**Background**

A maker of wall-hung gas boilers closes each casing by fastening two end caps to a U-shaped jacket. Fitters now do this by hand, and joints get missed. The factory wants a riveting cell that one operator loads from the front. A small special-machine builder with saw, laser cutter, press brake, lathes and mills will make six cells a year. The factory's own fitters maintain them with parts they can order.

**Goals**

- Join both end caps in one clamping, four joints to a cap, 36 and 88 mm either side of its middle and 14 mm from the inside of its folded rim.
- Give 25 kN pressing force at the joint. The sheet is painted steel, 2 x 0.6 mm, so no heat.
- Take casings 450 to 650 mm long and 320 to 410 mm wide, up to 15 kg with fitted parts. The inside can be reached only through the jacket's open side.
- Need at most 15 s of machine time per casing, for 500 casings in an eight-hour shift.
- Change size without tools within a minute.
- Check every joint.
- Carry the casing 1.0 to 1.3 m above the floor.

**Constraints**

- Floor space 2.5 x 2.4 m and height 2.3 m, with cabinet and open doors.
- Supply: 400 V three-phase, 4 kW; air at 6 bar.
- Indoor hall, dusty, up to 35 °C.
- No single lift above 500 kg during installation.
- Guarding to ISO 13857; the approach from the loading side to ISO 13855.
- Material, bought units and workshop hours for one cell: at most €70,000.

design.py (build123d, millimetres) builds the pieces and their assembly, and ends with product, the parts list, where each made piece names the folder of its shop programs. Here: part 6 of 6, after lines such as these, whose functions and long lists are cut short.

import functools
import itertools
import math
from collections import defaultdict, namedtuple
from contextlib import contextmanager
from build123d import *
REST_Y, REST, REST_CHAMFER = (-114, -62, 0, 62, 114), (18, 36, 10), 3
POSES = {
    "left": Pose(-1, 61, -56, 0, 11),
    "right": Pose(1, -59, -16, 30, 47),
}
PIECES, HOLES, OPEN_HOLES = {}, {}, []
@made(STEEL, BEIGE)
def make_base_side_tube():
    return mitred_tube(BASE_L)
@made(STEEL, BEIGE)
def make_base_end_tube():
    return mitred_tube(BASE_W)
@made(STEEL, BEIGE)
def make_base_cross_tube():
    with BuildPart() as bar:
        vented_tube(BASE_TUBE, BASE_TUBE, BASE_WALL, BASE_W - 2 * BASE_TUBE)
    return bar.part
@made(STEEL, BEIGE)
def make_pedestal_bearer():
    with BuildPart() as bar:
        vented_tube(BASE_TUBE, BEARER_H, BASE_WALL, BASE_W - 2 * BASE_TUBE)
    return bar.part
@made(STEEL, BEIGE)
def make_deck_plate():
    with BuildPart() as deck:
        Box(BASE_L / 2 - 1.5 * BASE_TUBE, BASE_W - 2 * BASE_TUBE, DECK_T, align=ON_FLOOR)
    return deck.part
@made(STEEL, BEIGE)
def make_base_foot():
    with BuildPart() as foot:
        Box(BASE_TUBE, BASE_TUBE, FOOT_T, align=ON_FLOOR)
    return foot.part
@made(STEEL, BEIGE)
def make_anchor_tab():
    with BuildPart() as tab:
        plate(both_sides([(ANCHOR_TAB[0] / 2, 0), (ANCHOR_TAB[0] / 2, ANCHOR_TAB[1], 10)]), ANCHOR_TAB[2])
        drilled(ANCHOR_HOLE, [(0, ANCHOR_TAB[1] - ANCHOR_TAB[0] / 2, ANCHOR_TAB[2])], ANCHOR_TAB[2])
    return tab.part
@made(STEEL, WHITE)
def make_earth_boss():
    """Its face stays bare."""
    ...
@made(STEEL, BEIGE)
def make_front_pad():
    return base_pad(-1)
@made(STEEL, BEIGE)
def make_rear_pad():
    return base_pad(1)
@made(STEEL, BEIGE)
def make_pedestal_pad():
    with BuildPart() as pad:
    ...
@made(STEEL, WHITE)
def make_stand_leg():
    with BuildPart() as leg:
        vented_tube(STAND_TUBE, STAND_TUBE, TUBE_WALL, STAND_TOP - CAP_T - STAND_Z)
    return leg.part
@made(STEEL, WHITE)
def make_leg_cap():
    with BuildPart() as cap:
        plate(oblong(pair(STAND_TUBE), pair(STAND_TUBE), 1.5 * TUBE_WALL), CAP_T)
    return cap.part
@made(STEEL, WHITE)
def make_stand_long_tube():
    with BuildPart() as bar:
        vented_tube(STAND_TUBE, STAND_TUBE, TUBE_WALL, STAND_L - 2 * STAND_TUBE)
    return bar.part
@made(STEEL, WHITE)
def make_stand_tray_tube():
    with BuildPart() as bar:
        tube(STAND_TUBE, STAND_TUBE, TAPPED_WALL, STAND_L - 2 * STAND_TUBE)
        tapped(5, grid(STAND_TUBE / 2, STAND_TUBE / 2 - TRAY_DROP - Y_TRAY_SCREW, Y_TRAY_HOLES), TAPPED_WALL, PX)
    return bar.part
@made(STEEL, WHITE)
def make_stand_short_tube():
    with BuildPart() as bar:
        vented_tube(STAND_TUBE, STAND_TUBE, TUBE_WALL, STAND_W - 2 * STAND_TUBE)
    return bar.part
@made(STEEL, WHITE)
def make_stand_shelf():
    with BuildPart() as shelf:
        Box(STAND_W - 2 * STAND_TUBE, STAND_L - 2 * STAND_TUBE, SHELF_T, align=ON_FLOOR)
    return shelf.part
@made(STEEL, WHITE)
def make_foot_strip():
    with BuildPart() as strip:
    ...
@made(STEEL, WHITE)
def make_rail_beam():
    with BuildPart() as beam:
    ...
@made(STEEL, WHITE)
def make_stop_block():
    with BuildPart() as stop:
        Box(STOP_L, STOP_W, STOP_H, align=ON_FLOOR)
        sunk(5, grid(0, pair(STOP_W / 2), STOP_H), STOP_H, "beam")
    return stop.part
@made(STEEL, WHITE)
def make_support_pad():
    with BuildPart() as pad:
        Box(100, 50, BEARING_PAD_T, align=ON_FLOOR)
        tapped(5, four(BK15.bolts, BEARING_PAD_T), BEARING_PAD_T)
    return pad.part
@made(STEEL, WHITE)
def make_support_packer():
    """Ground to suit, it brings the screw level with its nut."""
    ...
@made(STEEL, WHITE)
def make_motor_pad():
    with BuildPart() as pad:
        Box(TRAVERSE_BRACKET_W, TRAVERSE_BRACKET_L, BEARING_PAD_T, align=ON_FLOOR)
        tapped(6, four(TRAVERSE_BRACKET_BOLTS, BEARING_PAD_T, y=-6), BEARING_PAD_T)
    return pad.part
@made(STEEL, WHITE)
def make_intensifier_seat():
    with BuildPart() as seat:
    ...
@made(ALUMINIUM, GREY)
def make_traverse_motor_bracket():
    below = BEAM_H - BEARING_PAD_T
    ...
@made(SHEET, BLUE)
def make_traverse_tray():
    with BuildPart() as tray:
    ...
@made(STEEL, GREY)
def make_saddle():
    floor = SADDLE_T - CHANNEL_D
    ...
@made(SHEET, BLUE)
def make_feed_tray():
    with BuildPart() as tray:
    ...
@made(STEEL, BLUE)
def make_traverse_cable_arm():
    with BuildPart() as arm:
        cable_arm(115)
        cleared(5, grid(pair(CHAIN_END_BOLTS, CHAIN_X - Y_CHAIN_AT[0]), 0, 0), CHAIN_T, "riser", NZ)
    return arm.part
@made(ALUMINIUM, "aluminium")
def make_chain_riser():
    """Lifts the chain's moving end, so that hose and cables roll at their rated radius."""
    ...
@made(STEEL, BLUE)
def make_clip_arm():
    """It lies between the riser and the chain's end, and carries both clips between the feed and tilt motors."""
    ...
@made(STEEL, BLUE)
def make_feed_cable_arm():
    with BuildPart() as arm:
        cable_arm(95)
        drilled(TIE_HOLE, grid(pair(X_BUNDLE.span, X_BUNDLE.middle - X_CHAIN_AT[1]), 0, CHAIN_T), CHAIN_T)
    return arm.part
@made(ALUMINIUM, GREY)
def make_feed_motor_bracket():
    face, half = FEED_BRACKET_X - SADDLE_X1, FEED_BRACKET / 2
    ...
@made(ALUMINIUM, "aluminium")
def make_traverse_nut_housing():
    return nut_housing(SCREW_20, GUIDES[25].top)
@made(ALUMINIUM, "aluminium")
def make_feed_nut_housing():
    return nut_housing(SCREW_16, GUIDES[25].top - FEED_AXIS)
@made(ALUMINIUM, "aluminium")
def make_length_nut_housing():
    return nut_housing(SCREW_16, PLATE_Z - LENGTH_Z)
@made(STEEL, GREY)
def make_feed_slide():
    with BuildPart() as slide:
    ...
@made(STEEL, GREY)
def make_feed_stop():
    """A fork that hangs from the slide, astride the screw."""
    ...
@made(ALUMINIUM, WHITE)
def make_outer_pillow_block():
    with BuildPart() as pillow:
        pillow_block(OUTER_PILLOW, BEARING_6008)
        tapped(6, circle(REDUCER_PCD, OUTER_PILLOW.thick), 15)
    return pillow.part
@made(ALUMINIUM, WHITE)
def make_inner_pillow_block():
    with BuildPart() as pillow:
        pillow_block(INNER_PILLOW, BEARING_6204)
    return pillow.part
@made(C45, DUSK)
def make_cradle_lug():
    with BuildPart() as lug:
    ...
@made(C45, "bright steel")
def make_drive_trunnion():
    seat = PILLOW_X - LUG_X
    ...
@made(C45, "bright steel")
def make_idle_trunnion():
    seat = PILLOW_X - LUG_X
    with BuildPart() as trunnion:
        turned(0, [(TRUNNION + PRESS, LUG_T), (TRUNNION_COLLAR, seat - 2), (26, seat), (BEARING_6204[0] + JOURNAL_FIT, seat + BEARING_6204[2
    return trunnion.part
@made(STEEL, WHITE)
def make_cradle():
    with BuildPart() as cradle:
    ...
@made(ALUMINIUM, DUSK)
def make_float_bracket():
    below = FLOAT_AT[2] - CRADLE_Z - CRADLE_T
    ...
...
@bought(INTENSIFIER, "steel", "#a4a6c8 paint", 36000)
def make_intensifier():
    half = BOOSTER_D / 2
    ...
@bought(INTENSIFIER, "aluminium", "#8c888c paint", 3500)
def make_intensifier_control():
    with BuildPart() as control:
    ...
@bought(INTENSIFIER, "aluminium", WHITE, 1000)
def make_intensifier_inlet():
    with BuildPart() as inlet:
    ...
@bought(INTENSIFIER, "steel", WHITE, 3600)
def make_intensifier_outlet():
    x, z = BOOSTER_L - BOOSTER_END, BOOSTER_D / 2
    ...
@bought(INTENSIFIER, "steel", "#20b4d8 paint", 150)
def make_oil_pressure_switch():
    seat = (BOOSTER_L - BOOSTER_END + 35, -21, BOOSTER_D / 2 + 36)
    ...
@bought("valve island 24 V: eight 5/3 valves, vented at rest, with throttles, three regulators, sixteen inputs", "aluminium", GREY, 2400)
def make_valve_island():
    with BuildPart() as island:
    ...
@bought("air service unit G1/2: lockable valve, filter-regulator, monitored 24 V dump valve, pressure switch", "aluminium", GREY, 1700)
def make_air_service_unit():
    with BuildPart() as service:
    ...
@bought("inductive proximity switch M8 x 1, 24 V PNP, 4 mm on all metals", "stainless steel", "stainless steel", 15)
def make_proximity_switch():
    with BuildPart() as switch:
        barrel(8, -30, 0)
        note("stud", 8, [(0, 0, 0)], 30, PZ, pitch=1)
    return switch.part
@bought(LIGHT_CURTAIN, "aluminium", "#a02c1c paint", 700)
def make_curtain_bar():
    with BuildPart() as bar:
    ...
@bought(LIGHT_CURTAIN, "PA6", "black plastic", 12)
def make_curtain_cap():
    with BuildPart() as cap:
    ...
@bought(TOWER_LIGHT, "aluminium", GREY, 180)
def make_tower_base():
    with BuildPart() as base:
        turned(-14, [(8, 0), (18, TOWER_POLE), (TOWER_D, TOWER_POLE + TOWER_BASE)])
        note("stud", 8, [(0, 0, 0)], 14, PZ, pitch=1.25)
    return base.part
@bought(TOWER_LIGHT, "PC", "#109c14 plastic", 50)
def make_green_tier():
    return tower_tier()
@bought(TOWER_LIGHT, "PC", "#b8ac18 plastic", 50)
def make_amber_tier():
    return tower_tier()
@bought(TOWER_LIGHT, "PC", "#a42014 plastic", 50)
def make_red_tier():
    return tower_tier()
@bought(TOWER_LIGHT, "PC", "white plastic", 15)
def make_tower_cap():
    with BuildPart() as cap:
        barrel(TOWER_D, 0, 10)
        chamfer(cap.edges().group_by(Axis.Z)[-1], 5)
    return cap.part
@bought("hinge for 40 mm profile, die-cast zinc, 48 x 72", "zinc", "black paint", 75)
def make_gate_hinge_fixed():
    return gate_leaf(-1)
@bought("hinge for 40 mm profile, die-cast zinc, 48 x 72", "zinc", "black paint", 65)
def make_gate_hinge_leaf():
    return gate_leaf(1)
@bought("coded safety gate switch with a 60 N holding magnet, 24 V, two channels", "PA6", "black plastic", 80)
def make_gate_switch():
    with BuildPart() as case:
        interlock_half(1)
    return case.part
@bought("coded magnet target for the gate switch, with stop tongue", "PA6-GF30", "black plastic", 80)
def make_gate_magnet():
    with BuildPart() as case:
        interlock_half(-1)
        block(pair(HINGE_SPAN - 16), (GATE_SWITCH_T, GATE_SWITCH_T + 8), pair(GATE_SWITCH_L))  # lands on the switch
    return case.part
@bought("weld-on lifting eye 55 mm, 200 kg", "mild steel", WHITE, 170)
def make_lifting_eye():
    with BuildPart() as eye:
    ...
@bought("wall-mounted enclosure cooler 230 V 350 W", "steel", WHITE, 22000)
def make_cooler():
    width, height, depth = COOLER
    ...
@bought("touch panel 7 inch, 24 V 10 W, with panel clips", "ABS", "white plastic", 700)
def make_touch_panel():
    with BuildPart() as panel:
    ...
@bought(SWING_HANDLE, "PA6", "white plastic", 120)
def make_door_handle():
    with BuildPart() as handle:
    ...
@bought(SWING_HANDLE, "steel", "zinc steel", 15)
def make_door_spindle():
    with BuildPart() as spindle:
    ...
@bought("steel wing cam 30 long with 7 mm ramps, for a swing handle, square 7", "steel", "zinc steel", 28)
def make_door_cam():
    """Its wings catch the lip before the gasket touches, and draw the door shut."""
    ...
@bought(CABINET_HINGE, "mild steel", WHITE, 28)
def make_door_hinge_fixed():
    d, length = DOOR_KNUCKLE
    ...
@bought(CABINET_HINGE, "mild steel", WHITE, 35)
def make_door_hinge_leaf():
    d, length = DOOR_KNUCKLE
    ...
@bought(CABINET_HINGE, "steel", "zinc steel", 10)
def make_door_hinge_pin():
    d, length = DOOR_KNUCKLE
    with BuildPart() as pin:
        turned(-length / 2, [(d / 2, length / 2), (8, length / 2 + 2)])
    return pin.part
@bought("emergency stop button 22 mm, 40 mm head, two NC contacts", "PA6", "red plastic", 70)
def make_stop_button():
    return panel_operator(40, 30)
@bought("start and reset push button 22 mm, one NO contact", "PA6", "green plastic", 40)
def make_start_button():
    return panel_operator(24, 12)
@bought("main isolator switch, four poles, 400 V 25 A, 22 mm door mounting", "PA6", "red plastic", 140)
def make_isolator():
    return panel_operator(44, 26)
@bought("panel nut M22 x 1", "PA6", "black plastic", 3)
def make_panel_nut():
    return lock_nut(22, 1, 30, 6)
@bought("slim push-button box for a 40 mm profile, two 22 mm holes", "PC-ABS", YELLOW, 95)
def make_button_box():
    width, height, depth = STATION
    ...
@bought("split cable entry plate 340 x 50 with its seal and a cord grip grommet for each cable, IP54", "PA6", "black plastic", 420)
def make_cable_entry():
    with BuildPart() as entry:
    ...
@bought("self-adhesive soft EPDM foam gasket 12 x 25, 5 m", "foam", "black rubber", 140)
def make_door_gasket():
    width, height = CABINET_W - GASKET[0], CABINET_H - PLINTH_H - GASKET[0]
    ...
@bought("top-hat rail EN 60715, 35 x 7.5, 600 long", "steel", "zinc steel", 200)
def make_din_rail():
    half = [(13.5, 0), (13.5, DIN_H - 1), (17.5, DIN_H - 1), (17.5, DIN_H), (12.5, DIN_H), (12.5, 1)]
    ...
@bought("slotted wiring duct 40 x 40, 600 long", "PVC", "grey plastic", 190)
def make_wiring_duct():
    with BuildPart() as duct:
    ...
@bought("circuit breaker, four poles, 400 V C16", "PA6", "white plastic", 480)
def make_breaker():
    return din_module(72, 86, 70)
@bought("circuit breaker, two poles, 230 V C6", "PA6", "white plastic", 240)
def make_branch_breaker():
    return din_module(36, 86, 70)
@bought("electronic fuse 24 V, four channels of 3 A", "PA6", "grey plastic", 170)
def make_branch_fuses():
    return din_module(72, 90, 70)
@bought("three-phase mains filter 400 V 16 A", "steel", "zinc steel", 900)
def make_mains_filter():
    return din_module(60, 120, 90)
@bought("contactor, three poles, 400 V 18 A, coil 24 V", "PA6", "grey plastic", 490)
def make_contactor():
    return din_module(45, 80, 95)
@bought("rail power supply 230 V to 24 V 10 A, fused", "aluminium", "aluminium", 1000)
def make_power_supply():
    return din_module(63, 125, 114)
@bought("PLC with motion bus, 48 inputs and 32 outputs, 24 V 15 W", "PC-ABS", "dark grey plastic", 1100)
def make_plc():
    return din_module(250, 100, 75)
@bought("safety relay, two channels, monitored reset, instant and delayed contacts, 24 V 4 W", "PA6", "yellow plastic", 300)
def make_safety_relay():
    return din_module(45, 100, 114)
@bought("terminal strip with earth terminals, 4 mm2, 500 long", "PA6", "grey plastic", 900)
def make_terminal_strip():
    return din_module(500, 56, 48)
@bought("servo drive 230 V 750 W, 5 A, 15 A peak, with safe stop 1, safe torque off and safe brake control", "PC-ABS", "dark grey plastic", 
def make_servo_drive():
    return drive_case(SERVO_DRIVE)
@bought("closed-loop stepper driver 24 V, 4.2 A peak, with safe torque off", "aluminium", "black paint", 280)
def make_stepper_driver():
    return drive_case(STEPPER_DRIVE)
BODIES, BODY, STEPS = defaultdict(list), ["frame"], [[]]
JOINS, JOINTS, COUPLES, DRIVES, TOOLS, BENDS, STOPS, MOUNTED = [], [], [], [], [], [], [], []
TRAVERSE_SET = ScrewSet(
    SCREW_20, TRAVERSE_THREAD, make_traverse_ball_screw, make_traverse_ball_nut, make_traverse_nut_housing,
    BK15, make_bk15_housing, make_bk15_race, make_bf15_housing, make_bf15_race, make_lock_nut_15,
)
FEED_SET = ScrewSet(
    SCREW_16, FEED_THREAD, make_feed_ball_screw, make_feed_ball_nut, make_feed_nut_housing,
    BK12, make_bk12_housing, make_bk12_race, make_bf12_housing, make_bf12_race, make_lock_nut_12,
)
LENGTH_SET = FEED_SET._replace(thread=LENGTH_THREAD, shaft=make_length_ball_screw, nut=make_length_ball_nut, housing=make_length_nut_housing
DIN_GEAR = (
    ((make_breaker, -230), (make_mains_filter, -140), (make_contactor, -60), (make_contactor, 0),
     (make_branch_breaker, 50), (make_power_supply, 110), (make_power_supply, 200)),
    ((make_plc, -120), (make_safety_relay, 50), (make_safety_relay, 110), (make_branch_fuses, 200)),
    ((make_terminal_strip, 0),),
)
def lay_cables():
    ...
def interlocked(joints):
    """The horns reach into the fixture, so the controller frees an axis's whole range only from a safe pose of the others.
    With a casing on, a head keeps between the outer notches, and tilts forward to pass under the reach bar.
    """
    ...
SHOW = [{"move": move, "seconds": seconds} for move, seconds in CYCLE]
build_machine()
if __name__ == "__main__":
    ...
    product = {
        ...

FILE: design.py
        "pieces": PIECES,
        "bodies": dict(BODIES),
        "joins": JOINS,
        "joints": interlocked(JOINTS),
        "stops": STOPS,
        "couples": COUPLES,
        "bends": BENDS,
        "drives": DRIVES,
        "tools": TOOLS,
        # Rails. Mains 400 V 3~ N PE, 16 A: cord 5 x 2.5 mm2, terminal strip, door isolator, breaker C16, filter.
        #   Earth: the strip's earth terminals grip the gear plate's rail; 6 mm2 goes from them to the studs on shell, door and base.
        #   Drive rail 230 V, 16 A a phase: from the filter through two contactors in series to the servo drives and power supply 2.
        #   Branch 230 V, breaker C6: power supply 1 and the cooler (1.5 A).
        #   24 V logic, 10 A, power supply 1, 7 A in all; a 3 A fuse each for PLC and panel, safety relays and their valves, field,
        #     and the drives' logic with the brakes.
        #   24 V motors, 10 A, power supply 2: four stepper drivers, 1 A each from the rail.
        #   Air 6 bar: service unit, then valve island and intensifier.
        #   Oil ISO VG 22, 150 bar: intensifier, two safety valves in series, then a valve and a hose to each ram.
        # Servo drives 1 to 7 (5 A, 15 A peak): length; left traverse, feed, tilt; right traverse, feed, tilt. One 11 mm hybrid cable
        #   each carries 4 x 1 mm2 for the motor and its earth (14 A peak at most), the encoder pair and, on the tilts, the brake pair.
        #   A tilt's drive switches both poles of its brake (0.3 A), watches them, and sets the brake at rest before it takes torque off.
        # Stepper drivers 1 to 4: the four locator motors; one 7 mm cable each carries 4 x 0.5 mm2 and the encoder's two pairs.
        # Valve island, on the PLC's bus: a valve and a sensor cable for each swing, clamp, float and ram.
        # PLC, by the terminal strip: two part sensors, air pressure switch, the tower light's three tiers, intensifier with its outlet
        #   valves and oil pressure switch. The touch panel is on its bus. A joint is good only if pressure and stroke both agree.
        # Safety relay 1: both stop buttons and the gate switch in; it stays out until the reset button on the cabinet is pressed.
        #   At once it drops relay 2 and the dump valve; after 0.3 s, when the drives have braked, both contactors.
        # Safety relay 2: light curtain in, reset by the operator's start button; it watches both oil safety valves. It drops those
        #   valves and the island's valve supply, and gives all drives a safe stop; mains and air stay on during loading.
        #   Curtain 15 ms, relay 20, valves 30: at 2 m/s (ISO 13855) that asks for 130 mm, and the nearest notch is 332 behind the beams.
        # Only the start button starts a cycle, with both end caps sensed; it goes on only if the locators find the jacket at its width.
        "cables": lay_cables(),
        "order": STEPS[0],
        "show": SHOW,
        "carries": [{"on": [f"Rest block-{k + 1}" for k in range(2 * len(REST_Y))], "newtons": 1110}],  # 15 kg of work and both clamps
        "stands": False,
        "mounted": MOUNTED,  # the site's anchors hold the six tabs; feet and plinth only bear on the floor
        "spec": {
            "grams": 1100000, "volts": 400, "watts": 4000,
            "loads": [
                *[{"joint": f"{side} stroke", "newtons": 25000} for side in POSES],
                {"in": "Cabinet door-1", "bar": 0.001},  # its gasket keeps dust out; only the cooler's fan presses on it
            ],
        },
    }
